Our survey and rescue customers keep asking for something that carries real weight and can still see where it's going. I want a heavy-lift quadcopter with a gimbal camera. It has to take 10 kg of cargo and hover for 18 minutes with it on one charge. The cargo boxes already exist: four M4 screws on a 100 x 40 mm pattern, hung centrally under the rotors, and they need 300 mm of free height below the mounts. The camera needs a thermal and a daylight view, from level to straight down, and should pan 130 degrees to each side. Our chargers are for 44.4 V packs, so stay with that.

Crews drive to the job in ordinary vans. Folded, it should fit in 700 x 600 mm of floor and 700 mm of height, and one person should be able to fold it, set it up and change the battery without tools. Keep it under 20 kg without cargo so that two people can lift it easily. It works outdoors from -20 to +50 °C, and a shower shouldn't end the day.

We'd build about 100 a year. It's a premium product: I'd rather pay for a sound arm joint than argue about it after a crash. How it's made, and by whom, is up to you.

The designer's answer:

**What the brief turns into**

At the limits, take-off mass is 20 + 10 = 30 kg. I want about twice the weight in peak thrust, so each rotor gets 14 kg, or 137 N. For landing I take 2 g: 590 N, so 300 N a leg, or 150 N on one skid end if it touches first.

**Design decisions**

1. **Four 762 mm propellers on a 1,200 mm diagonal.** Hover power falls as the propeller grows. I estimate 3.0 to 3.3 kW with cargo. A 610 mm propeller would need 762/610 = 1.25 times that, 3.8 to 4.1 kW, and cut the hover to 14 to 16 minutes. Neighbouring shafts stand 849 mm apart, which leaves 87 mm between discs.

2. **Arms fold down, not sideways.** On each side the hinges are 290 mm apart but the arms are 395 mm long, so arms swung sideways would run into each other. Folded down they use height that the legs need anyway. The pin is 496 mm up and the motor's rim reaches 449 mm below it, 47 mm off the floor.

3. **Lift closes the joint.** The 8 mm hinge pin lies low, and the butt faces touch only at the top.
   - Full thrust gives 137 N x 0.404 m = 55 N m. Over the shortest lever, 28 mm, that is 2 kN on about 270 mm² of aluminium, 7 N/mm².
   - The latch only has to stop the arm dropping. Its thumb screw drives a 28 degree ramp onto a catch pin with about 350 N; at 33.5 mm that is 11.7 N m, against 10.6 N m from the arm at 2 g. The screw also blocks the latch.
   - Three nested disc springs press a friction disc with 2.85 kN, for about 8.1 N m. Two would give 5.4, barely more than the 5.3 N m of a level arm; three give 1.5 times the arm's moment, so that a freed arm shouldn't drop on a hand. Whether that holds with a wet or worn disc is to be tested, and latch and springs must be worked out again for the weight of the stronger motors named below. Unfolding takes 33 N at the motor. That is 13.4 N m, more than the latch's 11.7, so a hand must hold the arm up while its thumb screw is tightened.

4. **A stiff arm tube.** Carbon tube of 30 x 24 mm sees 137 N x 0.345 m = 47 N m at the socket, only 30 N/mm². Stiffness sets the wall. I estimate that the arm rings at 54 Hz, above the rotor's 36 to 45 Hz in hover.

5. **A box of two plates.** Two 3 mm phenolic laminate plates stand 46 mm apart. An arm's moment at its block is 63 N m; over 49 mm that puts 1.3 kN into each plate, or 27 N/mm² at each of four M4 holes. Aluminium sheet would be heavier. Carbon sheet would be stiffer, but it conducts beneath the power board.

6. **Direct-drive motors.** An outrunner with an 81 mm stator needs no gearbox. The parts as sized come to about 17.3 kg, so hover with cargo, at 27.3 kg, takes 5.2 x 6.8/14 = 2.5 N m on average. The battery puts the centre of mass an estimated 10 mm aft, so the rear motors need about 2.6, which is all of their rating; full thrust takes the peak of 5.2 N m at 3,840 rpm. The shaft's head carries the lift out of the bell, and a washer and screw below pass it to the lower of two 6901 bearings. Each pod's speed controller handles peaks of 60 A and sheds its heat into the aluminium housing.

7. **Folding blades in PA6-GF30.** A blade of about 60 g, centred 0.17 m out, pulls 0.06 x 0.17 x 402² = 1.6 kN. That pull straightens it in flight. On the ground it folds back over the arm.

8. **One battery, with the cargo under it.** A 12-cell, 22 Ah pack holds 977 Wh. It slides in from the tail and plugs itself in. An aluminium cradle holds it, and the cargo rails bolt to the cradle through the belly, so the plastic carries none of the cargo. At full thrust, pack and cargo, 15.6 kg at 2.05 g, put 39 N on average on each of eight M4 screws. The rails take the 100 x 40 pattern about the rotors' centre.

9. **Fixed legs, splayed 20 degrees.** The skids stand 552 mm apart. A 30 x 27 mm carbon leg sees 300 N x 0.15 m = 45 N m at its bracket, 49 N/mm². Retracting legs would clear the view but add two drives.

10. **A three-axis gimbal under the nose.** Hollow direct-drive motors let the leads run through the axes, and fixed stops end each axis's travel before the leads wind up.

| Axis | Estimated need | Rated torque |
|---|---|---|
| Pitch | 0.22 kg, 5 mm off balance: 0.011 N m | 0.04 N m |
| Roll | 0.35 kg, 5 mm off balance: 0.017 N m | 0.08 N m |
| Yaw, tilted 20 degrees | 0.47 kg, 20 mm off axis: 0.03 N m | 0.08 N m |

   Four silicone dampers separate the gimbal from the airframe.

   The antennas hang 130 mm from the gimbal's axes. Rods of 195 mm would end only 22 mm above the axes, in the picture. Rods of 108 mm end 109 mm above them, about 40 degrees up from a level camera, and so clear any picture less than 75 degrees high while the aircraft is level. A tilt of 20 degrees toward a rod brings it down to about 20 degrees up, into a picture more than about 38 degrees high. They give about 3 dB less, and the battery shades the far side of each, so the radio's range is to be tested.

11. **Leads inside the arms.** Each arm's power pair and signal lead lie in a loose coil in the tube. It can pay out 55 mm, and the fold takes 35. A pair that chafed through could short the battery, with about 2 kA by my estimate. So each arm has an 80 A fuse on the power board, which carries the 60 A peaks and blows on a short; that it breaks such a current safely is to be tested.

12. **Rain is kept off, not sealed out.** A foam gasket seals the canopy to the upper plate. Pods and camera have their own seals. The belly has vents and drains, and each pod's lamp cover a drain hole, so the boards are varnished before they are built in, with their contacts and the faces on thermal pads masked.

**Making 100 a year**

- Plates and walls: routed laminate, with no tooling.
- Hinge, pod, leg and gimbal parts: milled 6061-T6, anodised. Bell, hub and latch are 7075-T6.
- Shafts, pins and sleeves: turned stainless; the hinge pin is hardened and ground.
- Blades and skid tees: injection moulded, 800 and 400 a year. Skid caps are moulded EPDM.
- Canopy and belly: injection moulded ASA, for thin walls and, in the canopy, a sealing rib and screw bosses. The moulds are spread over few aircraft.
- Nose panel, battery door and camera front: printed in PA12 powder and painted.
- Cradle: laser-cut 5052 sheet, folded.
- Bought: tubes, stators, magnet rings, bearings, battery, flight controller, radio, cameras and gimbal motors.

**Assembly and service**

1. Build the motors, pods, arms, legs and gimbal on the bench.
2. Fit hinge blocks, posts, power board and cradle to the lower plate.
3. Pin the arms, set their friction, plug in the leads and check the slack by folding.
4. Add the walls and ribs, then close the box with the upper plate.
5. Fit the flight controller, belly, rails, nose plate with gimbal, and legs.
6. Test the motors, then fit the canopy, balanced propellers, battery and door.

With canopy, avionics deck and leads removed, the power board lifts out through a hatch in the upper plate. A propeller comes off whole by four screws. To change the battery, undo two thumb screws, lift the door 7 mm and pull the pack.

**Check against the brief**

- **10 kg cargo:** met on thrust; 56 kg of peak thrust is 2.05 times 27.3 kg, and 1.87 times the 30 kg limit.
- **18 minutes with cargo:** missed with a reserve, to be tested without. 977 Wh gives 19.5 minutes at 3.0 kW but 17.8 at 3.3 kW, and 14 to 16 with a fifth in reserve. The 80 mm high pack must grow to the 1.43 kWh worked out under the mass below, with cells that hold more energy per kilogram and motors of higher rated torque. Its bay is full and must become up to 80 x (1.43/0.977 - 1) = 37 mm deeper, clear of the gimbal's dampers.
- **Cargo mounting and height:** pattern and height are met, with 387 mm below the rails, or 350 with the deeper bay. Whether the boxes clear the gimbal, antennas and legs is to be tested: a tall one may reach only about 55 mm ahead of centre before the gimbal sweeps it.
- **Under 20 kg:** met on paper as drawn, missed with the larger pack, its motors and the parachute. The budget is 15.5 kg, but the parts as sized add up to about 17.3. At that mass, hover with cargo already takes the rear motors' whole rated torque, so no growth is left. The larger pack, its motors and the parachute named below must share the other 2.7 kg. At 20 kg, hover with cargo takes up to 3.3 x (30/27.3)^1.5 = 3.8 kW, so the pack needs 3.8 x 0.3/0.8 = 1.43 kWh; with the present cells that adds 2.6 kg and leaves 0.1.
- **Folded size:** met as drawn; 591 mm across the skid bolts, about 475 mm the other way with blades fully folded, 608 mm high. Whether the parachute fits in the 92 mm left above the canopy is to be checked.
- **No tools:** met for arms, blades and battery. One person can lift an arm with 33 N and turn its thumb screw with the other hand; the force that pulls the pack off its plug is still to be measured. Only friction holds folded blades.
- **Camera:** both views and the level-to-down range are met. It pans 150 degrees each way, but a leg, about 125 degrees from ahead, enters the picture, as do the skids when it looks down to the side. Only retracting legs would clear them, so I ask the buyer whether a leg in the picture is acceptable. A picture more than about 38 degrees high also shows the front propellers, whose far edges are 309 mm above the gimbal's axes and 896 mm away, 19 degrees up. When the aircraft tilts they can come lower, and an antenna can enter too.
- **44.4 V:** met, with 12 cells at 3.7 V, which the larger pack must keep.
- **-20 to +50 °C, showers:** to be tested, above all the battery in the cold and the motors in the heat. At the rear, the present motors hover with cargo at their full rating and have nothing to spare for heat, so the new ones must be rated for +50 °C.
- **Cost:** not costed.

Other weak spots: full thrust takes the rotor to 64 Hz, through the arm's resonance. Either the arm must become more than (64/54)² = 1.4 times as stiff, or the flight controller must keep the rotors from dwelling there. The 54 Hz assumes rigid plates and the present motors, and hover at 30 kg takes the rotor to 64 x (7.5/14)^0.5 = 47 Hz, so the first frame needs a tap test with the new motors on. A quadcopter can't fly on after losing a rotor, so the aircraft needs a parachute for 30 kg that also stops the rotors. The model below has neither the parachute nor the larger pack with its bay and motors yet, and these hold up its release.

design.py (build123d, millimetres) builds the pieces and their assembly, and ends with product, the parts list, where each made piece names the folder of its shop programs. Part 1 of 4:

FILE: design.py
"""Folding heavy-lift quadcopter with a three-axis gimbal camera. Z is up, the nose points to -y."""

import math
from functools import cache

from build123d import *


# ---------------------------------------------------------------- layout
MOTOR_R = 600  # half the diagonal
ARM_Z = 511
ARM_ANGLES = (225, 315, 45, 135)  # front left, front right, rear right, rear left
CLOCKWISE = (True, False, True, False)
HUB_SKEW = 1.5  # the hubs stand this far off square to their arms
TUBE_D = 30  # arms and legs: standard 30 mm drone tube
GLUE = 0.06  # play of a bonded seat, taken off the inner piece
TUBE_SEAT = TUBE_D + 0.15  # closed seats pass a tube that is 0.1 over size

# ---------------------------------------------------------------- centre frame
PLATE_T, WALL_T = 3, 2
FRAME_GAP = 46
LOWER_Z = ARM_Z - FRAME_GAP / 2 - PLATE_T  # underside of each plate
UPPER_Z = ARM_Z + FRAME_GAP / 2
LOWER_TOP, UPPER_TOP = LOWER_Z + PLATE_T, UPPER_Z + PLATE_T
LOWER_NOSE, LOWER_EAR = (55, 170), (138, 172)  # nose corner; where the ears begin and end along the arms
SIDE_WALL_X, SIDE_WALL_L, SIDE_TAB_Y = 130, 198, 55
END_WALL_Y, END_WALL_L, END_TAB_X = 110, 158, 40
TAB_L, TAB_PLAY = 24, 0.2
HATCH, DECK = (106, 110), (112, 146)  # the distribution board lifts out through the hatch
DECK_POST, NOSE_POST = (30, 66), (30, 158)  # frame standoffs
TAIL_EXTRA, TAIL_FLARE, TAIL_BLEND = 48, 1.06, (138, 170)  # for the battery the tail is longer and wider than the nose; where that sets in
STANDOFF_D, STANDOFF_THREAD = 7, 9
HARNESS_HOLE, HARNESS_HOLE_D = (0, -128), 16
GASKET_W, GASKET_T, GASKET_SQUEEZE = 6, 4, 1.3

# ---------------------------------------------------------------- canopy: quarter outlines from nose to side, by height
COVER_T = 2
CANOPY_RIM = [(70, 178), (99, 138), (149, 88), (142, 0)]  # the tail is the nose drawn out
CANOPY_Z = UPPER_Z + 1
CANOPY = [  # top of the skirt, shoulders, foot of the hump, its bevel, its brow, its crown
    [(24, 177, 552), (46, 177, 552), (69, 177, 552), (98, 137, 552), (148, 87, 552), (141, 0, 552)],
    [(20, 153, 558), (39, 147, 559), (61, 125, 563), (80, 82, 567), (106, 51, 568), (102, 0, 567)],
    [(16, 132, 568), (33, 120, 571), (50, 76, 578), (64, 30, 585), (69, 16, 589), (68, 0, 589)],
    [(15, 125, 591), (27, 114, 592), (43, 70, 594), (55, 24, 597), (59, 12, 598), (59, 0, 598)],
    [(14, 116, 599), (23, 106, 600), (36, 66, 603), (47, 20, 605), (50, 10, 605), (50, 0, 605)],
    [(11, 78, 608), (20, 72, 608), (29, 48, 608), (34, 16, 608), (35, 7, 608), (35, 0, 608)],
]
CANOPY_SCREWS = [(side * x, y) for x, y in ((75, -141), (123, 0), (108, 68), (45, 152 + TAIL_EXTRA)) for side in (1, -1)]
CANOPY_SEAT_Z, CANOPY_WELL_D, CANOPY_HOLE_D, CANOPY_WASHER = 539.5, 8, 3.9, (7, 3.2, 0.5)
SEAL_RIB = (7, 1.4)  # from the rim; width at its tip

# ---------------------------------------------------------------- belly: half outlines from nose to waist, by height
TAIL_Y, BAY_Y, BAY_Z, BAY_W, CHIN_Z = CANOPY_RIM[0][1] + TAIL_EXTRA, -94, 395, 144, 418  # tail and battery bay
BELLY = {
    CHIN_Z: [(56, -166), (67, -154), (72, -100), (72, -58), (72, -34)],
    426: [(56, -168), (68, -156), (73, -100), (73, -58), (73, -34)],
    464: [(57, -175), (69, -162), (92, -100), (93, -58), (82, -34)],
    479: [(58, -177), (70, -164), (93, -110), (94, -58), (83, -34)],
    510: [(67, -177.5), (72, -170), (94, -111), (95, -58), (84, -34)],
    UPPER_Z: [(68, -178), (73, -170), (95, -111), (96, -58), (85, -34)],
}
DRAFT, SHUT_OFF, RIM_PLAY = 1, 3.5, 0.5
NOSE_PANEL = {CHIN_Z: (43, -170), 489: (32, -183), 497: (28, -177)}  # height: half width, front
NOSE_PANEL_BLEND = 5
BELLY_VENT, BELLY_VENT_R = [(-147, 473), (-129, 490), (-147, 490)], 1.5  # a triangle in each cheek
DOOR_W, DOOR_Z, DOOR_T = 135, (404, LOWER_Z), 3  # the sill is level with the pack's floor
DOOR_SCREW, DOOR_RIB, DOOR_PAD, DOOR_PAD_SQUEEZE = (50, 494), (3, 13), (12, 50, 6), 2  # the door's ribs press the pack home through foam pads
TOE, TOE_Y, TOE_LIFT = (10, 6), TAIL_Y - 15, 7  # each rib stands in a slot of the cradle's floor, and lifts out of it
ANCHOR, ANCHOR_END, ANCHOR_SCREW_Y, ANCHOR_THREAD = (10, 31, 12), TAIL_Y - 2.3, (TAIL_Y - 28, TAIL_Y - 19), (6.5, 8)  # the door's screws pull on the frame

# ---------------------------------------------------------------- arm hinge, from the butt faces on the arm's axis
HINGE_R = 205
ROOT_L, ROOT_W, ROOT_ROOF, ROOT_WALL = 80, 42, 2.5, 4
ROOT_SCREWS = [(x, y) for x in (-74, -53) for y in (15.5, -15.5)]
ROOT_THREAD = 9
ROOT_FRONT, ROOT_ROOM_W, FORK_W, FORK_BACK, FORK_TOP, EAR_R = 12, 22, 28, -43, -7, 8
TRUSS_X, TRUSS_L, TRUSS_Z, TRUSS_BAR, TRUSS_LIGHTS = -29, 24, (-14, 8), 2.5, (10.5, 16.5)  # a cross, and two small openings over it
PIVOT, PIVOT_D = (-9, -15), 8
BUSH_D, BUSH_FLANGE, BUSH_L = 10, (15, 1), (9.5, 12, 6)  # ISO 3547; lengths at both ends of the tongue and in the ear
TONGUE_W, TONGUE_R, HEEL_SLOT_END = 24, 7.5, 9.5
HEEL_L, HEEL_TOP, HEEL_PAD, HEEL_GAP, HEEL_EDGE = 25, 4, (5, 1), 12, 3.2  # two heels beside the leads stop the fold 23 from the pin: 1.8 kN for 100 N at the pod
STOP_X, STOP_TOP, STOP_CORNER = PIVOT[0] + HEEL_TOP, PIVOT[1] + HEEL_L + 1, 5.2  # the face that they meet
BUTT_Z, BUTT_RELIEF = 13, 0.5  # the butt faces bear only above this height
HINGE_WASHER, FRICTION_DISC = (14, 8.1, 1), (15, 8.1, (FORK_W - TONGUE_W) / 2)
HINGE_SPRING = (16, 8.2, 2.8)  # its 2,850 N on the friction disc give 8.1 N m, 1.5 times the arm's own moment: a freed arm stays where it is put
PIN_THREAD, PIN_THREAD_RELIEF, PIN_SLOT, PIN_PLAY = (PIVOT_D, 15), (2, 6), 1.5, 0.02  # the thread guides the disc springs, and its relief lies inside the ear
CABLE_WAY_D, CABLE_WAY_Z, CABLE_BUSH_L = 16, 3, 5
ARM_WIRES = [(2.8, 2.5, 4.5), (-2.8, 2.5, 4.5), (0, -4, 2.5)]  # plus, minus and signal: place in the way and diameter
SLACK_X, SLACK_R, SLACK_PITCH, SLACK_TURNS = 85, 8.5, 56, 3  # a loose coil in the tube pays out 55 mm, where the fold takes 35
SOCKET_L, SOCKET_FLANGE, SOCKET_W, SOCKET_STOP = 50, 8, 40, 6
SOCKET_RIB = (22, 25.5)  # width, top
TUBE_SCREW_X, TUBE_SCREW_SEAT, TUBE_SCREW_FACE = 40, 19.3, 8  # a screw from each side ends inside the tube's wall, clear of the leads
LATCH_PIVOT, LATCH_PIN_D, LATCH_W, LATCH_FLOOR = (19, 21.5), 3, 12, 17
LATCH_UNDER, LATCH_TOP, LATCH_TAIL = FRAME_GAP / 2, 28, 57
CATCH, CATCH_D, CATCH_L, CATCH_BACK, CATCH_W = (-6, 18.5), 4, 40, -19, 13
HOOK_RAMP = 28  # with its swing a wedge of 35 degrees: too steep to lock itself at any friction under 0.6
HOOK_TIP, HOOK_LEAN, HOOK_PLAY, HOOK_KNEE = 16, -10, 0.4, 1.6  # the tooth under the ramp holds the arm while the lock screw is slack
LATCH_REST, LATCH_OPEN = 21.8, 11  # it can sink 1.7 further as it wears
LOCK_X, LOCK_L, LOCK_KNOB, LOCK_TURNS = 38, 10, (16, 3.5), 6  # 0.4 N m on the knob pull the hook home with 350 N, while a hand holds the arm up, and block the latch
LOCK_OUT = math.ceil((LATCH_TOP - LATCH_FLOOR) / 0.7)  # turns until it is off its thread
SPRING_X, SPRING_D, SPRING_WIRE, SPRING_Z = 28, 6, 0.7, (16.2, 24.3)
SPRING_COILS, SPRING_FREE = 4, 11.4

# ---------------------------------------------------------------- motor pod, from the motor's axis on the arm's axis
POD_W, POD_TOP, POD_BOTTOM, POD_NOSE_R, POD_RIM_D = 50, 20, -18, 42, 87
NECK = (-44, -66)  # the body flows into the clamp between these; the tube ends at the second
CLAMP_END, CLAMP_R, CLAMP_RIB_R, CLAMP_FLANGE, CLAMP_GAP = -125, 17.5, 20, 6, 1
CLAMP_RIBS, CLAMP_SCREW_Y = (-78, -95, -112), 21
POD_VENTS, POD_VENT = (24, 16, -21, -29), (5.4, 18, 1.5)  # places; width, height, depth
POD_FIELD, POD_FIELD_X = (20, POD_VENT[1], 0.5), (POD_VENTS[1] + POD_VENTS[2]) / 2  # a shallow field between the vents
POD_SEAM, POD_SEAM_CORNER = (2, 0.6), (28.8, 11, 5)  # round each side panel: width and depth; its front, its top and the radius between them
LAMP_X, LAMP_CHIN, LAMP_SEAT, LAMP_BOTTOM = -2, 24, -13, -30
LAMP_SCREWS, LAMP_DRAIN = [(8, 15), (8, -15)], (31, 1.5)
ESC_ROOM, ESC_FLOOR, ESC_PAD_T, ESC_RECESS = (72, 42), -9, 1, (5, -11)  # the recess under the board's logic: its end and floor
ESC_BOARD, ESC_T = (70, 40), 1.6
ESC_SCREWS = [(x, y) for x in (30, -30) for y in (16, -16)]
ESC_POWER, ESC_SIGNAL, ESC_PHASE = (-30.5, 4.5), (-23, 6.5), (30, 9)  # terminals
BULLET, BULLET_SOCKET, BULLET_ELBOW = (4, 8), (5.5, 10), (6, 6, 8)  # 4 mm plugs on the phase leads
ESC_LAND, ESC_ROOM_R = (26.5, 13), 6  # the board lies on four corner lands that begin here, where its underside has no copper
ESC_PAD, LAMP_WINDOW = (5.5, 23), (23.5, ESC_ROOM[0] / 2, 2 * ESC_LAND[1])  # from x, to x; width
ESC_PAD_SQUEEZE = 0.25
POD_FINS, POD_FIN_GAP, POD_FIN_DEPTH = (-10.5, -3.5, 3.5, 10.5), 4.5, 5
BASE_SCREWS = [(x, y) for x in (18, -18) for y in (30.5, -30.5)]
BASE_SCREW_Z = 17
ARM_TUBE_L = MOTOR_R + NECK[1] - HINGE_R - SOCKET_STOP
ARM_TUBE_WALL = 3  # fibres lengthwise; on its hinge the arm rings at 54 Hz: over the rotor's 36 to 45 Hz in hover

# ---------------------------------------------------------------- 8120 outrunner, heights above the arm's axis
MOTOR_D, RING_WALL, RING_Z = 89, 1.7, (26, 51)
STATOR_D, STATOR_BORE, STATOR_H, STATOR_Z, SLOTS, POLES = 81, 60, 20, 29, 36, 42  # the coils end 2 above the base and its screws
BASE_T, BASE_TOP, BASE_PILOT = 5, 46.5, (60, 1.3)
BASE_POCKETS, BASE_POCKET_D, BASE_POCKET_R = 8, 13, 21.3
PHASE_R, PHASE_ANGLES, PHASE_LEAD, PHASE_SEAL = 34.2, (200, 180, 160), 3.2, 5.2  # opposite their sockets, so that the leads let the motor lift off
BASE_O_RING, BASE_GROOVE, BEARING_CAP_Z = (81, 1.5), (2, 1.15), (15, 20.5)  # with the leads' seals they shut the controller's room
BEARING, BEARING_Z, BEARING_SHOULDER = (12, 24, 6), (21, 37.5), 21  # 6901
BEARING_SEAT = BEARING[1] - 0.015  # the middle of N7
CIRCLIP = (25.2, 1.2)  # DIN 472 for a 24 bore
WAVE_GAP = 0.7
BELL_RIM_Z, BELL_TOP, BELL_FACE_D, BELL_ROOF = 54, 55, 40, 52.5
BELL_SPIGOT, BELL_SHRINK = 3, 0.07  # the magnet ring is shrunk on an unbroken spigot, and is still 0.03 tight at -20 C
BELL_SLOTS, BELL_SAW, BELL_WINDOWS = 12, (50, 20, 1.6), 6  # the slots' saw: its place, diameter and width
SHAFT_HEAD, SHAFT_PRESS = (16, 2), 0.045

# ---------------------------------------------------------------- 30 inch folding propeller: 14 kg of thrust for 5.2 N m at 3,840 rpm
PROP_D, BLADE_PIVOT_R = 762, 26
HUB_L, HUB_W, HUB_T, HUB_CAP_T = 80, 32, 6.5, 3
HUB_POST = (3, 12.5, 12)  # from x, to x, from y
HUB_SCREWS = [(x, y) for x in (8.5, -8.5) for y in (8.5, -8.5)]
HUB_CAP_HOLES = (11, 6.2)  # in the middle, and over each hub screw: the propeller comes off whole
BLADE_ROOT_T, BLADE_ROOT_R, BLADE_WASHER_T, SLEEVE_D, SLEEVE_HOLE = 7, 12, 0.5, 8, 5.1
BLADE_SPRING, BLADE_SPRING_SEAT = (16, 11, 2.1), (16.4, 10, 1.4)  # its friction holds a folded blade's weight three times over
BLADE_STACK = BLADE_ROOT_T + 2 * BLADE_WASHER_T
HUB_GAP = BLADE_SPRING[2] - BLADE_SPRING_SEAT[2] + BLADE_STACK
HUB_CAP_Z = BELL_TOP + HUB_T + HUB_GAP
BLADE_Z = HUB_CAP_Z - BLADE_STACK / 2
BLADE_EDGE = 0.8  # land along both edges
CAMBER = 0.06  # of the chord
# from the pivot: station, leading edge y and z, chord, blade angle, thickness
BLADE = [
    (10, 12, 0, 24, 0, 5.4), (24, 14, 0.8, 29, 4, 5.2), (34, 16, 1.6, 37, 9, 5), (43, 18, 2.2, 47, 12.5, 4.8), (52, 20, 2.6, 57, 15, 4.6),
    (115, 23, 4.2, 57, 12, 4.2), (176, 22, 4.8, 53, 10.5, 3.9), (226, 20, 4.6, 47, 9.5, 3.4), (276, 17, 3.5, 39, 8.5, 2.9), (326, 11, 1.4, 27, 8, 2.2),
    (PROP_D / 2 - BLADE_PIVOT_R, -1, -1.8, 8, 8, 1.5),
]
BLADE_SPANS = (BLADE[:5], BLADE[4:-1], BLADE[-2:])  # root, wing and raked tip

# ---------------------------------------------------------------- landing gear
SKID_X, SKID_D, SKID_L, LEG_SPLAY = 276, 22, 390, 20
LEG_WALL = 1.5
CAP_D, CAP_L, CAP_END, CAP_BORE = 35, 42, 5, SKID_D - 0.6
SKID_Z = CAP_D / 2
LEG_SPAN = (LOWER_Z - SKID_Z) / math.cos(math.radians(LEG_SPLAY))
LEG_X = SKID_X - LEG_SPAN * math.sin(math.radians(LEG_SPLAY))  # where the leg's axis meets the lower plate
BRACKET_D, BRACKET_L, BRACKET_WEDGE, BRACKET_STOP = 37, 60, 15, 9
BRACKET_W, BRACKET_TRIM = 62, 20
BRACKET_SCREWS = [(x, y) for x in (13, -13) for y in (25, -25)]
LUG_X, LUG_W, PINCH_X, PINCH_Z = -26, 20, -20.5, (-38, -53)
SLIT_W, SLIT_SAW = 1.5, (-37, -42, 50)  # the saw's last place and its diameter
LEG_RIB = (36, 10)
TEE_L, TEE_H, TEE_WALL, TEE_GAP, TEE_STOP = 116, 46, 3, 0.6, 14.5
TEE_BOLTS, SKID_BOLT_Y, LEG_BOLT_Z = [(22, 37), (-22, 37), (24, 20), (-24, 20)], 24, 38
LEG_TUBE_L = LEG_SPAN - BRACKET_STOP - TEE_STOP
ANTENNA, ANTENNA_L, ANTENNA_D, ANTENNA_KNUCKLE = (109, -62), 108, 15, -40  # short enough to end above the camera's picture

# ---------------------------------------------------------------- battery bay and avionics
# 977 Wh in 2.96 l: twelve pouch cells of 10.3 x 75 x 255 on edge, their room to swell, and the protection board, in a hard case
BATTERY, BATTERY_Y, BATTERY_Z = (132, 280, 80), 57, DOOR_Z[0]
HANDLE = (84, 23, 14, 7)  # width, reach, height and thickness
PAD_T, LINER_T = 3, 0.5
GUIDE, GUIDE_X = (10, BATTERY[1] - 12, LINER_T), 55  # strips over the pack
CRADLE_T, CRADLE_W, CRADLE_BEND, CRADLE_Y = 2, BATTERY[0] + 2.5, 2, (-90, TAIL_Y - 5)  # inside width
CRADLE_Z = BATTERY_Z - LINER_T - PAD_T - CRADLE_T
CRADLE_SCREW_X, CRADLE_SCREW_Y, CRADLE_TAB, CRADLE_OUT = 78, (54, 76), (45, -CRADLE_Y[0]), 84
CRADLE_WALL_H, SIDE_LINER_H = 66, 58
RAIL_X, RAIL_Y, RAIL_L, RAIL_W, RAIL_H, RAIL_PITCH = 50, 30, 150, 12, 8, 120
PAYLOAD_PITCH = 40  # the payload's four screws lie about the rotors' centre
RAIL_BOSS_D, RAIL_CORD = 9, 2  # an O-ring on each boss holds the belly down on the rail
BULKHEAD_W, BULKHEAD_T, BULKHEAD_TAB_X = 128, 3, 40  # the pack's front stop
BULKHEAD_Y = BATTERY_Y - BATTERY[1] / 2 - BULKHEAD_T / 2
LINER_Y = (BULKHEAD_Y + BULKHEAD_T, CRADLE_Y[1])
MAIN_SOCKET, MAIN_NOSE, MAIN_Z, MAIN_EAR = (46, 22, 18), (40, 14, 12), 452, (29, 5.5)  # the pack plugs itself in
MAIN_LEADS, MAIN_LEAD_D, MAIN_LEAD_Y, MAIN_SLOT = (-15, -6, 6, 15), 6.5, -97, (42, 12)  # two 8 AWG leads to each pole
PDB, PDB_T, PDB_LIFT, PDB_SCREW = (100, 104), 2, 12, (44, 16)
PDB_Z = LOWER_Z + PLATE_T + PDB_LIFT
ARM_PLUG, PDB_BATTERY_Y, PDB_BATTERY_HOLE, PDB_SIGNAL = (42, 36), -22, 4.8, (23, 46)  # terminals
PDB_CONTROLLER, PDB_BACKUP, PDB_RADIO, PDB_GIMBAL = (34, 0), (-1, 11), (-1, 22), (24, 35)
ARM_FUSE, ARM_FUSE_SIZE = (33, 20), (12, 8, 5)  # one beside each arm's socket
XT60_PITCH, XT60_BACK = 7.2, 8.5  # the socket's pins
CONTROLLER, CONTROLLER_PAD = (44, 94, 17), (15, 38)
RECEIVER_Y, RECEIVER_POST_X = 92, 12  # its compass stands over the tail, far from the battery's leads
ARMING_Y = 65
NOSE_PLATE, NOSE_PLATE_Y, NOSE_PAD = (122, 68, 3), -129, (90, 44, 2.5)
NOSE_HANGERS = [(x, y) for x in (55, -55) for y in (-152, -101)]
NOSE_FINS, NOSE_FIN = (4.5, 13.5, 22.5), (3, 6)
RADIO, RADIO_SCREWS = (70, 42, 16), [(x, y) for x in (18, -18) for y in (14, -14)]

# ---------------------------------------------------------------- gimbal, from where its three axes cross
GIMBAL_Y, GIMBAL_Z = -132, 268
SPACER_D, SPACER_HOLE, SPACER_L = 6, 3.2, 18
SPACERS = [(40, -9), (-40, -9), (30, 18), (-30, 18)]
DAMPERS, DAMPER_D, DAMPER_L, DAMPER_NECK = [(41, -21), (-41, -21), (29, 30), (-29, 30)], 17, 23, 8
DAMPER_FRAME_Z = CHIN_Z - NOSE_PLATE[2] - SPACER_L - WALL_T - GIMBAL_Z
DAMPER_FRAME_BACK = BAY_Y - GIMBAL_Y - 1  # its back edge stays clear of the belly's keel
LID_T, LID_DOME, LID_CABLE_X = 2, (42, 8), 9
LID_Z = DAMPER_FRAME_Z - DAMPER_L - LID_T
BOX, BOX_ROOM, BOX_FLOOR = (61, 44, 25), (48, 39), 2.5
BOX_Z = LID_Z - BOX[2]
BOX_SCREWS = [(x, y) for x in (27.2, -27.2) for y in (12, -12)]
USB_OPENING, USB_Z = (13, 6.6, 3), 5  # takes the grip of a USB-C plug, 12.35 x 6.5
GIMBAL_BOARD_SCREWS, BOX_LAND = [(x, y) for x in (20, -20) for y in (15.5, -15.5)], 4
BIG_MOTOR, SMALL_MOTOR = (33, 16, 19), (27, 13, 16)  # diameter, length, screw circle
YAW_HUB_T, YAW_ARM_W, YAW_ARM_T = 10, 18, 8
YAW_HUB_Z = BOX_Z - BIG_MOTOR[1]
YOKE_X, YOKE_BACK, YOKE_BAR_T, YOKE_BAR_H, YOKE_MOTOR_X, YOKE_IDLER_X = 39, 48, 6, 26, -31, 25.5
YAW_ARM_Y = YOKE_BACK + BIG_MOTOR[1]
WIRE_GROOVE = (4.5, 4)
WIRE_BUSH, PILOT_PLAY, PILOT_L, GROMMET_D = (10, 8, 3.5), 0.03, 1.5, 7  # each bush also centres its motor's stator
YAW_RANGE, ROLL_RANGE, PITCH_RANGE = 152, 87, 92  # to the end stops; the controller keeps 2 degrees off them
STOP_D, STOP_L = 3, 24
YAW_STOP, YAW_LUG = (-5.6, 19), (17.5, 21.5, 4)  # a pin in the yaw arm; the lug under the box, from radius, to radius, height
ROLL_STOP_R, ROLL_STOP_SEAT = 25, 5  # two pins behind the yoke meet the yaw arm
PITCH_STOP, PITCH_STOP_L, PITCH_NOTCH = (16, 35), 16, (4.4, -20)  # radius and angle of a screw in the yoke; width and floor of its notch in the camera
IDLER, IDLER_SEAT, IDLER_PIN_L = (3, 10, 4), 9.99, 12  # 623, on a pin that is bonded last
CAMERA_W, CAMERA_SPLIT = 48, -21
CAMERA_GASKET, CAMERA_GASKET_SQUEEZE = (38, 58, 1), 0.2  # its opening and thickness
CAMERA_ROOM = [((-16, 19), 41), ((-11.7, 11.7), 58)]  # from x, to x; height
CAMERA_FINS, CAMERA_FIN_GAP, CAMERA_FIN_Y = (-15, -7, 0, 7, 15), 4.6, 14.5  # the gaps between the fins on its back
# along y: half width and its height, half width at the top, half height
CAMERA = {-27: (22, 11, 19, 29), CAMERA_SPLIT: (24, 13, 20.5, 32), 13: (24, 13, 20.5, 32), 27: (20, 10, 16, 22)}
WINDOWS = ((13, 17), (-14, 22))  # height and diameter: thermal, daylight
MODULE_BACK, MODULE_SCREW_X, DRIVER_HOLE, CAMERA_WAY_D = 10, 7, 4.4, 8
CAMERA_SCREWS = [(x, z) for x in (15, -15) for z in (25, -25)]

PITCH = {2: 0.4, 2.5: 0.45, 3: 0.5, 4: 0.7, 5: 0.8, 8: 1.25}
CLEAR = {2: 2.4, 2.5: 2.9, 3: 3.4, 4: 4.5, 5: 5.5}
CLINCH = {3: (4.2, 6.3, 1.5), 4: (5.4, 7.9, 2)}  # press nuts: hole, body, height
SUNK_HEAD = 6.72  # ISO 10642 M3
UP, DOWN, RIGHT, LEFT, AFT, FORE = (0, 0, 1), (0, 0, -1), (1, 0, 0), (-1, 0, 0), (0, 1, 0), (0, -1, 0)
ON_FLOOR = (Align.CENTER, Align.CENTER, Align.MIN)


# ================================================================ features
def bore(points, way, d, depth, mode=Mode.SUBTRACT):
    """Flat-bottomed holes that start at the points and run along way."""
    add([Solid.make_cylinder(d / 2, depth, Plane(p, z_dir=way)) for p in points], mode=mode)


def boss(points, way, d, height):
    bore(points, way, d, height, Mode.ADD)


def tapped(points, way, m, depth):
    """Blind threads, with the tap drill two pitches deeper."""
    bore(points, way, m, depth)
    bore(points, way, m - PITCH[m], depth + 2 * PITCH[m])


def countersunk(points, way):
    add([Solid.make_cone(SUNK_HEAD / 2, 1, SUNK_HEAD / 2 - 1, Plane(p, z_dir=way)) for p in points], mode=Mode.SUBTRACT)


def block(x, y, z, mode=Mode.ADD, radius=0):
    """A box between the limits given; radius rounds its upright edges."""
    box = Solid.make_box(x[1] - x[0], y[1] - y[0], z[1] - z[0], Plane((x[0], y[0], z[0])))
    add(box.fillet(radius, box.edges().filter_by(Axis.Z)) if radius else box, mode=mode)


def turned(profile, mode=Mode.ADD):
    """Revolves corners (radius, z) about Z."""
    add(Solid.revolve(Face(Wire.make_polygon([(r, 0, z) for r, z in profile])), 360, Axis.Z), mode=mode)


def both(half):
    return (-half, half)


def at_z(points, z):
    return [(x, y, z) for x, y in points]


def four(x, y):
    return [(x, y), (-x, y), (-x, -y), (x, -y)]


def circle_of(count, d, first=0):
    return [polar(d / 2, first + k * 360 / count) for k in range(count)]


def polar(r, angle):
    return (r * math.cos(math.radians(angle)), r * math.sin(math.radians(angle)))


def along_arm(r, across, angle=45):
    a = math.radians(angle)
    return (r * math.cos(a) - across * math.sin(a), r * math.sin(a) + across * math.cos(a))


def whole(quarter):
    """The anticlockwise outline of a quarter that runs from the nose to the side."""
    half = [(x, -y, *z) for x, y, *z in quarter if y] + quarter[::-1]
    return half + [(-x, *rest) for x, *rest in half[::-1]]


def tailed(points):
    """The points with those of the tail drawn out over the battery."""
    shares = [min(max((p[1] - TAIL_BLEND[0]) / (TAIL_BLEND[1] - TAIL_BLEND[0]), 0), 1) for p in points]
    return [(x * TAIL_FLARE ** share, y + TAIL_EXTRA * share, *z) for (x, y, *z), share in zip(points, shares)]


def inset(points, distance):
    """An anticlockwise outline with each side moved inward."""
    moved = []
    for before, corner, after in zip(points[-1:] + points[:-1], points, points[1:] + points[:1]):
        a, b = ((Vector(q) - Vector(p)).normalized().rotate(Axis.Z, 90) for p, q in ((before, corner), (corner, after)))
        place = Vector(corner) + (a + b) * (distance / (1 + a.dot(b)))
        moved.append((place.X, place.Y))
    return moved


def faceted(rings):
    """The faceted body through outlines, given by height."""
    return Solid.make_loft([Wire.make_polygon(at_z(points, z)) for z, points in sorted(rings.items())], ruled=True)


# ================================================================ centre frame
SIDE_TABS, END_TABS = four(SIDE_WALL_X, SIDE_TAB_Y), four(END_TAB_X, END_WALL_Y)
STANDOFFS = four(*DECK_POST) + [(x, y + TAIL_EXTRA * (y > 0)) for x, y in four(*NOSE_POST)]
ROOT_HOLES = [along_arm(HINGE_R + x, y, a) for a in ARM_ANGLES for x, y in ROOT_SCREWS]
LEG_HOLES = [(side * (LEG_X + x), side * y) for side in (1, -1) for x, y in BRACKET_SCREWS]
ANTENNAS = [(side * ANTENNA[0], ANTENNA[1]) for side in (1, -1)]
ANCHOR_SCREWS = [(x, y) for x in both(DOOR_SCREW[0]) for y in ANCHOR_SCREW_Y]
CRADLE_SCREWS = [p for y in CRADLE_SCREW_Y for p in four(CRADLE_SCREW_X, y)]
SUNK_SCREWS = STANDOFFS + four(*PDB_SCREW) + ANCHOR_SCREWS  # their heads lie flush, over the battery
RECEIVER_POSTS = [(side * RECEIVER_POST_X, RECEIVER_Y) for side in (1, -1)]
LOWER_OUTLINE = tailed(whole([LOWER_NOSE, along_arm(LOWER_EAR[0], ROOT_W / 2), along_arm(LOWER_EAR[1], ROOT_W / 2), along_arm(LOWER_EAR[1], -ROOT_W / 2)]))
CANOPY_OUTLINE = tailed(whole(CANOPY_RIM))
UPPER_OUTLINE = inset(CANOPY_OUTLINE, COVER_T + 1)


def frame_plate(outline):
    """What both plates share: the slots for the walls and the holes for hinge blocks, legs and standoffs."""
    with BuildSketch() as plan:
        Polygon(*outline, align=None)
        fillet(plan.vertices(), 3.5)
        with Locations(SIDE_TABS):
            SlotCenterToCenter(TAB_L, WALL_T + TAB_PLAY, rotation=90, mode=Mode.SUBTRACT)
        with Locations(END_TABS):
            SlotCenterToCenter(TAB_L, WALL_T + TAB_PLAY, mode=Mode.SUBTRACT)
        with Locations(ROOT_HOLES + LEG_HOLES):
            Circle(CLEAR[4] / 2, mode=Mode.SUBTRACT)
        with Locations(STANDOFFS):
            Circle(CLEAR[3] / 2, mode=Mode.SUBTRACT)
        with Locations(HARNESS_HOLE):
            Circle(HARNESS_HOLE_D / 2, mode=Mode.SUBTRACT)
    return plan.sketch


def make_lower_plate():
    with BuildPart() as plate:
        extrude(frame_plate(LOWER_OUTLINE), PLATE_T)
        bore(at_z(NOSE_HANGERS + four(*PDB_SCREW) + ANCHOR_SCREWS, 0), UP, CLEAR[3], PLATE_T)
        countersunk(at_z(SUNK_SCREWS, 0), UP)
        bore(at_z(CRADLE_SCREWS, 0), UP, CLEAR[4], PLATE_T)
        bore(at_z(ANTENNAS, 0), UP, 6.5, PLATE_T)  # SMA bulkhead, 1/4-36
        with BuildSketch():
            with Locations((0, MAIN_LEAD_Y)):
                SlotOverall(*MAIN_SLOT)
            with Locations([(x, BULKHEAD_Y) for x in both(BULKHEAD_TAB_X)]):
                SlotCenterToCenter(TAB_L, BULKHEAD_T + TAB_PLAY)
        extrude(amount=PLATE_T, mode=Mode.SUBTRACT)
    return plate.part


def make_upper_plate():
    with BuildPart() as plate:
        extrude(frame_plate(UPPER_OUTLINE), PLATE_T)
        bore(at_z(RECEIVER_POSTS, 0), UP, CLEAR[3], PLATE_T)
        bore(at_z(CANOPY_SCREWS, 0), UP, CLINCH[3][0], PLATE_T)
        with BuildSketch():
            RectangleRounded(*HATCH, 8)
        extrude(amount=PLATE_T, mode=Mode.SUBTRACT)
    return plate.part


def wall_outline(length, tab_at):
    """A wall between the plates. Its tabs stop short of their outer faces, and each root has a relief for the cutter."""
    with BuildSketch() as face:
        Rectangle(length, FRAME_GAP)
        with Locations((tab_at, 0), (-tab_at, 0)):
            Rectangle(TAB_L - 0.4, FRAME_GAP + 2 * PLATE_T - 1)
        with Locations([p for x in both(TAB_L / 2 - 0.2 + 1.7) for p in four(tab_at + x, FRAME_GAP / 2)]):
            Circle(1.7, mode=Mode.SUBTRACT)
    return face.sketch


def make_side_wall():
    with BuildPart() as wall:
        extrude(wall_outline(SIDE_WALL_L, SIDE_TAB_Y), WALL_T)
        bore([(ARMING_Y, 0, 0)], UP, 7.1, WALL_T)
    return wall.part


def make_end_wall():
    with BuildPart() as wall:
        extrude(wall_outline(END_WALL_L, END_TAB_X), WALL_T)
        with BuildSketch(), GridLocations(48, 0, 3, 1):
            RectangleRounded(38, 28, 8)
        extrude(amount=WALL_T, mode=Mode.SUBTRACT)
    return wall.part


def make_avionics_deck():
    with BuildPart() as deck:
        with BuildSketch():
            RectangleRounded(*DECK, 18)
            with Locations(four(*DECK_POST)):
                Circle(CLEAR[3] / 2, mode=Mode.SUBTRACT)
            with GridLocations(70, 0, 2, 1):
                SlotOverall(60, 14, rotation=90, mode=Mode.SUBTRACT)
        extrude(amount=WALL_T)
    return deck.part


def standoff(length):
    with BuildPart() as post:
        Cylinder(STANDOFF_D / 2, length, align=ON_FLOOR)
        chamfer(post.edges().filter_by(GeomType.CIRCLE), 0.3)
        tapped([(0, 0, 0)], UP, 3, STANDOFF_THREAD)
        tapped([(0, 0, length)], DOWN, 3, STANDOFF_THREAD)
    return post.part


def make_frame_standoff():
    return standoff(FRAME_GAP)


def make_nose_post():
    return standoff(LOWER_Z - CHIN_Z - COVER_T)


def ring(d, hole, length):
    with BuildPart() as part:
        Cylinder(d / 2, length, align=ON_FLOOR)
        bore([(0, 0, 0)], UP, hole, length)
    return part.part


def make_spacer():
    return ring(SPACER_D, SPACER_HOLE, SPACER_L)


def make_canopy_gasket():
    with BuildPart() as gasket:
        with BuildSketch():
            Polygon(*inset(UPPER_OUTLINE, 1), align=None)
            Polygon(*inset(UPPER_OUTLINE, 1 + GASKET_W), align=None, mode=Mode.SUBTRACT)
        extrude(amount=GASKET_T)
    return gasket.part


# ================================================================ covers, drawn in the product's own coordinates
def canopy_body(wall=0):
    """Skirt, shoulders and hump; with a wall, the room inside them."""
    rim = at_z([(x, CANOPY_RIM[0][1]) for x, _, _ in CANOPY[0][:2]] + CANOPY_RIM, CANOPY_Z)
    rings = []
    for quarter, lean in zip([rim] + CANOPY, (1, 1, 0.45, 0.75, 0.7, 0.35, 0)):
        corners = tailed(whole(quarter))
        rings.append(Wire.make_polygon([(x, y, p[2] - wall) for (x, y), p in zip(inset([p[:2] for p in corners], wall * lean), corners)]))
    skirt, shoulders, hump = Shell.make_loft(rings[:2], ruled=True), Shell.make_loft(rings[1:4]), Shell.make_loft(rings[3:], ruled=True)
    return Solid(Shell([Face(rings[0]), *skirt.faces(), *shoulders.faces(), *hump.faces(), Face(rings[-1])])).fix()


def canopy_wells():
    return [Solid.make_cone(CANOPY_WELL_D / 2, CANOPY_WELL_D / 2 + 0.5, 30, Plane((x, y, CANOPY_SEAT_Z))) for x, y in CANOPY_SCREWS]


def make_canopy():
    plate_top, (rib_at, rib_w) = UPPER_Z + PLATE_T, SEAL_RIB
    tip, rim, mid_wall = plate_top + GASKET_T - GASKET_SQUEEZE, CANOPY_OUTLINE, canopy_body(COVER_T / 2)
    with BuildPart() as canopy:
        add(canopy_body())
        add(canopy_body(COVER_T), mode=Mode.SUBTRACT)
        # the rib that presses on the gasket
        outer, inner = (faceted({tip: inset(rim, rib_at + side * rib_w / 2), tip + 36: inset(rim, rib_at + side * (rib_w / 2 + 0.4))}) for side in (-1, 1))
        add((outer - inner) & mid_wall)
        add([Solid.make_cone(CANOPY_WELL_D / 2 + 1.5, CANOPY_WELL_D / 2 + 2, 30, Plane((x, y, plate_top))) & mid_wall for x, y in CANOPY_SCREWS])
        add(canopy_wells(), mode=Mode.SUBTRACT)
        bore(at_z(CANOPY_SCREWS, plate_top), UP, CANOPY_HOLE_D, CANOPY_SEAT_Z - plate_top)
    return canopy.part


def belly_body(wall=0):
    """Nose, flanks and battery bay; with a wall, the room inside them. The tail is upright outside and has its draft inside."""
    def ring_at(z, half):
        lean = (z - UPPER_Z) * 0.01 + 0.3
        half = half + [(BAY_W / 2 + (z - CHIN_Z) * math.tan(math.radians(DRAFT)), TAIL_Y + (lean if wall else 0))]
        return inset(half + [(-x, y) for x, y in half[::-1]], wall)

    rings = {z + wall * (z in (CHIN_Z, UPPER_Z)): ring_at(z + wall * (z == CHIN_Z), nose + [(x, -y) for x, y in nose[:1:-1]]) for z, nose in BELLY.items()}
    keel = {z + wall: ring_at(z + wall, [(BAY_W / 2 - back, BAY_Y + back)]) for z, back in ((BAY_Z, 0.5), (CHIN_Z, 0.1))}
    return faceted(rings).fuse(faceted(keel)).clean()


def door_opening():
    return Solid.make_box(DOOR_W, 2 * COVER_T, DOOR_Z[1] - DOOR_Z[0], Plane((-DOOR_W / 2, TAIL_Y - 2 * COVER_T, DOOR_Z[0])))


def frame_opening():
    """Nose and tail rise to the canopy; between them the rim lies under the lower plate."""
    edge = whole([along_arm(HINGE_R - ROOT_L - 9, ROOT_W / 2 + 2), along_arm(HINGE_R, ROOT_W / 2 + 2), (HINGE_R, 0)])
    rise = FRAME_GAP + 10
    return faceted({LOWER_Z - RIM_PLAY: edge, LOWER_Z + rise: inset(edge, -rise * math.tan(math.radians(SHUT_OFF)))})


def vent_cores():
    """What forms the cheeks' vents: from the inside of each wall outward."""
    with BuildSketch(Plane.YZ) as vent:
        Polygon(*BELLY_VENT, align=None)
        fillet(vent.vertices(), BELLY_VENT_R)
    return [extrude(vent.sketch, HINGE_R, dir=way, mode=Mode.PRIVATE) - belly_body(COVER_T) for way in (RIGHT, LEFT)]


def belly_shell():
    """As moulded."""
    with BuildPart() as belly:
        add(belly_body())
        add(belly_body(COVER_T), mode=Mode.SUBTRACT)
        add([frame_opening(), *vent_cores()], mode=Mode.SUBTRACT)
        # clear of the screw heads; openings for the battery, the nose plate and the rails; drains
        bore(at_z(ROOT_HOLES, LOWER_Z), DOWN, 9, 2.8)
        add(door_opening(), mode=Mode.SUBTRACT)
        block(both(NOSE_PAD[0] / 2 + 0.4), [NOSE_PLATE_Y + y for y in both(NOSE_PAD[1] / 2 + 0.4)], (CHIN_Z, CHIN_Z + COVER_T), Mode.SUBTRACT, 4)
        bore(at_z(NOSE_HANGERS, CHIN_Z), UP, CLEAR[3] + 0.4, COVER_T)
        bore(at_z(RAIL_SCREWS, BAY_Z), UP, RAIL_BOSS_D + 1, COVER_T)
        bore([(0, y, BAY_Z) for y in (BAY_Y + 10, TAIL_Y - 10)], UP, 5, COVER_T)
    return belly.part


# mouth, direction and diameter of the way for the door's screws
BELLY_HOLES = [((x, TAIL_Y, DOOR_SCREW[1]), FORE, CLEAR[3] + 0.2) for x in both(DOOR_SCREW[0])]


def make_belly():
    with BuildPart() as belly:
        add(belly_shell())
        for mouth, way, d in BELLY_HOLES:
            bore([mouth], way, d, 8)
    return belly.part


def make_nose_panel():
    with BuildPart() as panel:
        add(faceted({z: [(x - 3, y), (x + 2, y + 14), (-x - 2, y + 14), (3 - x, y)] for z, (x, y) in NOSE_PANEL.items()}))
        fillet([e for e in panel.edges() if CHIN_Z < e.center().Z < max(NOSE_PANEL) and all(v.Y == NOSE_PANEL[round(v.Z)][1] for v in e.vertices())], NOSE_PANEL_BLEND)
        add(belly_body(), mode=Mode.SUBTRACT)
    return panel.part


DOOR_PAD_Y = BATTERY_Y + BATTERY[1] / 2 + DOOR_PAD[2] - DOOR_PAD_SQUEEZE
DOOR_RIB_Z = (DOOR_Z[0] + 0.5, DOOR_Z[1] - TOE_LIFT - 0.5)
TOES = [(x, TOE_Y) for x in both(DOOR_SCREW[0])]


def make_battery_door():
    web, flange = DOOR_RIB
    with BuildPart() as door:
        with BuildSketch(Plane.XZ.offset(-TAIL_Y)):
            with Locations((0, (DOOR_Z[0] + DOOR_SCREW[1]) / 2 + 2.5)):
                RectangleRounded(DOOR_W + 5, DOOR_SCREW[1] - DOOR_Z[0] + 9, 4)
            with Locations((0, DOOR_Z[0] + 32)), GridLocations(12, 0, 8, 1):
                SlotOverall(36, 4, rotation=90, mode=Mode.SUBTRACT)
            with Locations([(x, DOOR_SCREW[1]) for x in both(DOOR_SCREW[0])]):
                Circle(CLEAR[3] / 2, mode=Mode.SUBTRACT)
        extrude(amount=-DOOR_T)
        block(both(DOOR_W / 2 - 0.4), (TAIL_Y - 4, TAIL_Y), DOOR_RIB_Z)
        block(both(DOOR_W / 2 - 0.4 - COVER_T), (TAIL_Y - 4, TAIL_Y), (DOOR_RIB_Z[0] + COVER_T, DOOR_RIB_Z[1] - COVER_T), Mode.SUBTRACT)
        for x, y in TOES:
            block((x - web / 2, x + web / 2), (DOOR_PAD_Y, TAIL_Y), DOOR_RIB_Z)
            block((x - flange / 2, x + flange / 2), (DOOR_PAD_Y, DOOR_PAD_Y + web), DOOR_RIB_Z)
            with BuildSketch(Plane.YZ.offset(x)) as toe:  # its ramp draws the door in as it is pushed down
                with Locations((y, CRADLE_Z - 1)):
                    Rectangle(TOE[1], 3 * TOE_LIFT, align=(Align.CENTER, Align.MIN))
                chamfer(toe.vertices().group_by(Axis.Y)[0], 1)
            extrude(amount=TOE[0] / 2, both=True)
    return door.part


def make_door_anchor():
    width, length, height = ANCHOR
    with BuildPart() as anchor:
        block(both(width / 2), (ANCHOR_END - length, ANCHOR_END), (0, height), radius=1)
        tapped([(0, y, 0) for y in ANCHOR_SCREW_Y], UP, 3, ANCHOR_THREAD[0])
        tapped([(0, ANCHOR_END, DOOR_SCREW[1] - LOWER_TOP)], FORE, 3, ANCHOR_THREAD[1])
    return anchor.part


# ================================================================ arm hinge
def make_hinge_block():
    top = FRAME_GAP / 2
    with BuildPart() as root:
        block((-ROOT_L, -BUTT_RELIEF), both(ROOT_W / 2), both(top))
        fillet(root.faces().sort_by(Axis.X)[-1].edges().sort_by(Axis.Z)[0], EAR_R)
        block((-BUTT_RELIEF, 0), both(ROOT_W / 2), (BUTT_Z, top))
        with BuildSketch(Plane.XY.offset(-top)) as room:  # hollow from below
            with Locations(((-ROOT_L + ROOT_WALL - ROOT_FRONT) / 2, 0)):
                RectangleRounded(ROOT_L - ROOT_WALL - ROOT_FRONT, ROOT_ROOM_W, 5.5)
            with Locations(((FORK_BACK - ROOT_FRONT) / 2, 0)):
                RectangleRounded(-FORK_BACK - ROOT_FRONT, FORK_W, 5.5)
        extrude(amount=FRAME_GAP - ROOT_ROOF, mode=Mode.SUBTRACT)
        block((TRUSS_X, STOP_X), both(FORK_W / 2), (-top, STOP_TOP), Mode.SUBTRACT, STOP_CORNER)
        block((TRUSS_X, 1), both(FORK_W / 2), (-top, FORK_TOP), Mode.SUBTRACT)
        block((CATCH_BACK, 9), both(CATCH_W / 2), (BUTT_Z, top), Mode.SUBTRACT, 2.6)
        with BuildSketch(Plane.XZ) as truss:
            height = TRUSS_Z[1] - TRUSS_Z[0]
            with Locations((TRUSS_X, sum(TRUSS_Z) / 2)):
                Rectangle(TRUSS_L, height)
                for lean in both(math.degrees(math.atan2(height, TRUSS_L))):
                    Rectangle(2 * TRUSS_L, TRUSS_BAR, rotation=lean, mode=Mode.SUBTRACT)
            with Locations((TRUSS_X, sum(TRUSS_LIGHTS) / 2)):
                Rectangle(TRUSS_L, TRUSS_LIGHTS[1] - TRUSS_LIGHTS[0])
                Rectangle(TRUSS_BAR, TRUSS_LIGHTS[1] - TRUSS_LIGHTS[0], mode=Mode.SUBTRACT)
            fillet(truss.vertices(), 1.6)
        extrude(amount=ROOT_W, both=True, mode=Mode.SUBTRACT)
        bore([(0, 0, CABLE_WAY_Z)], LEFT, CABLE_WAY_D, ROOT_L)
        bore([(PIVOT[0], -ROOT_W / 2, PIVOT[1])], AFT, BUSH_D, ROOT_W)
        bore([(CATCH[0], -ROOT_W / 2, CATCH[1])], AFT, CATCH_D - 0.02, ROOT_W)
        tapped(at_z(ROOT_SCREWS, top), DOWN, 4, ROOT_THREAD)
        tapped(at_z(ROOT_SCREWS, -top), UP, 4, ROOT_THREAD)
    return root.part


def tongue():  # about the hinge pin, with its two heels
    pad, relief = HEEL_PAD
    with BuildPart() as part:
        with BuildSketch(Plane.XZ) as side:
            Circle(TONGUE_R)
            Rectangle(-PIVOT[0], 2 * TONGUE_R, align=(Align.MIN, Align.CENTER))
            Polygon((0, HEEL_TOP - relief), (2 * pad - HEEL_L, HEEL_TOP - relief), (pad - HEEL_L, HEEL_TOP), (-HEEL_L, HEEL_TOP), (-HEEL_L, -HEEL_TOP / 2), (-HEEL_L / 2, -TONGUE_R),
                    (0, -TONGUE_R), align=None)
            fillet([v for v in side.vertices() if v.X < -1 and abs(v.Y - HEEL_TOP + relief) < 0.01], 5.5)
        extrude(amount=TONGUE_W / 2, both=True)
        with BuildSketch(Plane.YZ.offset(-TONGUE_R)) as clear:  # room for the leads between the heels, and for the block's corners beside them
            Rectangle(2 * TONGUE_W, 4 * TONGUE_R)
            with Locations((0, HEEL_TOP)):
                RectangleRounded(TONGUE_W, 4 * TONGUE_R, HEEL_EDGE, align=(Align.CENTER, Align.MAX), mode=Mode.SUBTRACT)
        extrude(amount=-HEEL_L, mode=Mode.SUBTRACT)
        block((-HEEL_L, -HEEL_SLOT_END), both(HEEL_GAP / 2), both(TONGUE_R), Mode.SUBTRACT)
    return part.part

def make_arm_socket():
    half, (rib, rib_top), keel = SOCKET_W / 2, SOCKET_RIB, PIVOT[1] - TONGUE_R
    with BuildPart() as socket:
        with BuildSketch(Plane.YZ), Locations((0, (LATCH_UNDER + keel) / 2)):
            RectangleRounded(ROOT_W, LATCH_UNDER - keel, 6)
        extrude(amount=SOCKET_FLANGE)
        with BuildSketch(Plane.YZ.offset(SOCKET_FLANGE)) as collar:
            side = [(9, -half), (half, -9), (half, 9), (rib / 2, 17.5), (rib / 2, rib_top)]
            Polygon(*side, *[(-y, z) for y, z in side[::-1]], align=None)
            fillet([v for v in collar.vertices() if v.Y < rib_top], 5.5)
        extrude(amount=SOCKET_L - SOCKET_FLANGE)
        add(tongue().moved(Pos(PIVOT[0], 0, PIVOT[1])))
        block((SOCKET_FLANGE + 2, SOCKET_L + 9), both(LATCH_W / 2 + 0.2), (LATCH_FLOOR, rib_top), Mode.SUBTRACT, 2.6)
        block((0, SOCKET_L), both(LATCH_W / 2 + 0.2), (LATCH_REST, rib_top), Mode.SUBTRACT)
        bore([(SOCKET_L, 0, 0)], LEFT, TUBE_SEAT, SOCKET_L - SOCKET_STOP)
        add(Solid.make_cone(TUBE_SEAT / 2 + 0.6, TUBE_SEAT / 2, 0.6, Plane((SOCKET_L, 0, 0), z_dir=LEFT)), mode=Mode.SUBTRACT)
        bore([(0, 0, CABLE_WAY_Z)], RIGHT, CABLE_WAY_D, SOCKET_STOP)
        bore([(PIVOT[0], -half, PIVOT[1])], AFT, BUSH_D, SOCKET_W)
        bore([(LATCH_PIVOT[0], -half, LATCH_PIVOT[1])], AFT, LATCH_PIN_D - 0.02, SOCKET_W)
        bore([(SPRING_X, 0, SPRING_Z[0])], UP, SPRING_D + 0.5, 5)
        for side in (1, -1):
            bore([(TUBE_SCREW_X, 0, 0)], (0, side, 0), 4, half)
            bore([(TUBE_SCREW_X, side * TUBE_SCREW_SEAT, 0)], (0, side, 0), TUBE_SCREW_FACE, half)
    return socket.part


def hook_x(z, lean, play=0):
    """A face of the hook, which passes so far behind the catch pin."""
    return CATCH[0] - (CATCH_D / 2 + play) / math.cos(math.radians(lean)) + (z - CATCH[1]) * math.tan(math.radians(lean))


def make_latch():
    """A rocker about its origin. The lock screw drives the hook's ramp onto the catch pin, which holds the arm against its butt faces once a hand has lifted it there.
    As the screw is backed off the ramp lets go by itself, and a thumb on the tail lifts the tooth against little more than the spring."""
    x, z = LATCH_PIVOT
    knee = CATCH[1] + (hook_x(CATCH[1], HOOK_LEAN, HOOK_PLAY) - hook_x(CATCH[1], HOOK_RAMP)) / (math.tan(math.radians(HOOK_RAMP)) - math.tan(math.radians(HOOK_LEAN)))
    under, top, low, tip, tail = LATCH_UNDER - z, LATCH_TOP - z, HOOK_TIP - z, hook_x(HOOK_TIP, HOOK_LEAN, HOOK_PLAY) - x, LATCH_TAIL - x
    with BuildPart() as latch:
        with BuildSketch(Plane.XZ) as side:
            Polygon((hook_x(LATCH_UNDER, HOOK_RAMP) - x, under), (hook_x(knee, HOOK_RAMP) - x, knee - z), (tip, low), (tip - 1.5, low), (tip - 9, low + 7.5), (tip - 9, top - 2.5),
                    (tip - 6.5, top), (7, top), (10.5, top - 2.5), (tail, top - 2.5), (tail, under), (SOCKET_L - x, under), (3, -3.5), (-3, -3.5), (-6, under), align=None)
            fillet([v for v in side.vertices() if tip + 0.1 < v.X < 11], 2.6)
            fillet([v for v in side.vertices() if v.X < tip and abs(v.Y + z - knee) < 0.01], HOOK_KNEE)
            Circle((LATCH_PIN_D + 0.1) / 2, mode=Mode.SUBTRACT)
        extrude(amount=LATCH_W / 2, both=True)
        bore([(SPRING_X - x, 0, SPRING_Z[1] - z)], DOWN, SPRING_D + 0.5, top)
        bore([(LOCK_X - x, 0, top)], DOWN, 4, 2 * top)
    return latch.part


def make_latch_spring():
    return ring(SPRING_D, SPRING_D - 2 * SPRING_WIRE, SPRING_Z[1] - SPRING_Z[0])


# along the hinge pin from its shoulder: washer, bush, tongue, friction disc, ear, disc springs, nut
EAR_T = (ROOT_W - FORK_W) / 2
PIN_SHOULDER = TONGUE_W / 2 + BUSH_FLANGE[1] + HINGE_WASHER[2]  # from the middle of the fork
PIN_HEAD, PIN_SHANK = PIN_SHOULDER - ROOT_W / 2 - 1, PIN_SHOULDER + ROOT_W / 2 - PIN_THREAD_RELIEF[0]
PIN_END, PIN_CHAMFER = PIN_SHANK + PIN_THREAD[1], 0.8
PIN_RELIEFS = ((0, 0.8, PIVOT_D - 0.5), (PIN_SHANK, *PIN_THREAD_RELIEF))  # place, width and diameter: for the grinding wheel, and for the thread


def make_hinge_pin():
    """Its head runs in one ear and its shank in the other, so that the springs clamp the tongue without bending the fork."""
    head, shank, thread = (BUSH_D - PIN_PLAY) / 2, (PIVOT_D - PIN_PLAY) / 2, PIN_THREAD[0] / 2
    with BuildPart() as pin:
        turned([(0, PIN_HEAD), (head, PIN_HEAD), (head, 0), (shank, 0), (shank, PIN_SHANK - 0.3), (shank - 0.3, PIN_SHANK), (thread, PIN_SHANK), (thread, PIN_END - PIN_CHAMFER),
                (thread - PIN_CHAMFER, PIN_END), (0, PIN_END)])
        for z, width, d in PIN_RELIEFS:
            turned([(d / 2, z), (PIVOT_D, z), (PIVOT_D, z + width), (d / 2, z + width)], Mode.SUBTRACT)
        block(both(BUSH_D), both(PIN_SLOT / 2), (PIN_HEAD, PIN_HEAD + PIN_SLOT), Mode.SUBTRACT)
    return pin.part


def make_arm_tube():
    with BuildPart() as tube:
        add(ring(TUBE_D, TUBE_D - 2 * ARM_TUBE_WALL, ARM_TUBE_L))
        bore([(0, -TUBE_D, TUBE_SCREW_X - SOCKET_STOP)], AFT, 4.2, 2 * TUBE_D)
        bore([(0, 0, ARM_TUBE_L + CLAMP_RIBS[1] - NECK[1])], LEFT, 3.2, TUBE_D)  # for the pod's locating screw
    return tube.part


# ================================================================ motor pod
CLAMP_SCREWS = [(x, y) for x in CLAMP_RIBS for y in both(CLAMP_SCREW_Y)]


def clamp_section(inner_end):
    with BuildSketch() as section:
        with Locations((CLAMP_END, 0)):
            Rectangle(inner_end - CLAMP_END, CLAMP_R, align=Align.MIN)
        with Locations([(x, CLAMP_R) for x in CLAMP_RIBS]):
            Trapezoid(9, CLAMP_RIB_R - CLAMP_R, 55, align=(Align.CENTER, Align.MIN))
        fillet([v for v in section.vertices() if abs(v.Y - CLAMP_R) < 0.01 and CLAMP_END < v.X < inner_end], 3.2)
    return section.sketch


def clamp_half(side, inner_end):
    """The ribbed half shell above (1) or below (-1) the tube, with an ear for each screw."""
    with BuildPart() as half:
        revolve(clamp_section(inner_end), Axis.X)
        split(bisect_by=Plane.XY.offset(side * CLAMP_GAP / 2), keep=Keep.TOP if side > 0 else Keep.BOTTOM)
        with BuildSketch(Plane.XY.offset(side * CLAMP_GAP / 2)) as ears:
            with Locations((CLAMP_END, 0)):
                Rectangle(inner_end - CLAMP_END, 2 * CLAMP_SCREW_Y, align=(Align.MIN, Align.CENTER))
            with Locations(CLAMP_SCREWS):
                Circle(POD_W / 2 - CLAMP_SCREW_Y)
            fillet([v for v in ears.vertices() if CLAMP_END < v.X < inner_end and abs(abs(v.Y) - CLAMP_SCREW_Y) < 0.01], 3.2)
        extrude(amount=side * CLAMP_FLANGE)
    return half.part


def pod_plan(wall=0):
    """The body seen from below: its nose is concentric with the motor."""
    with BuildSketch() as plan:
        Circle(POD_NOSE_R - wall)
        with Locations((NECK[0], 0)):
            Rectangle(-NECK[0], POD_W, align=(Align.MIN, Align.CENTER))
        Rectangle(200, POD_W - 2 * wall, mode=Mode.INTERSECT)
        fillet([v for v in plan.vertices() if v.X > 20 and abs(v.Y) > 1], 7 - wall)
    return plan.sketch


def pod_seam():
    """Up from the lamp's seat, and along the top of the vents until it runs out in the neck."""
    front, top, radius = POD_SEAM_CORNER
    with BuildLine() as seam:
        FilletPolyline((front, LAMP_SEAT - 2), (front, top), (NECK[0] - 6, top), radius=radius)
    return seam.wire()
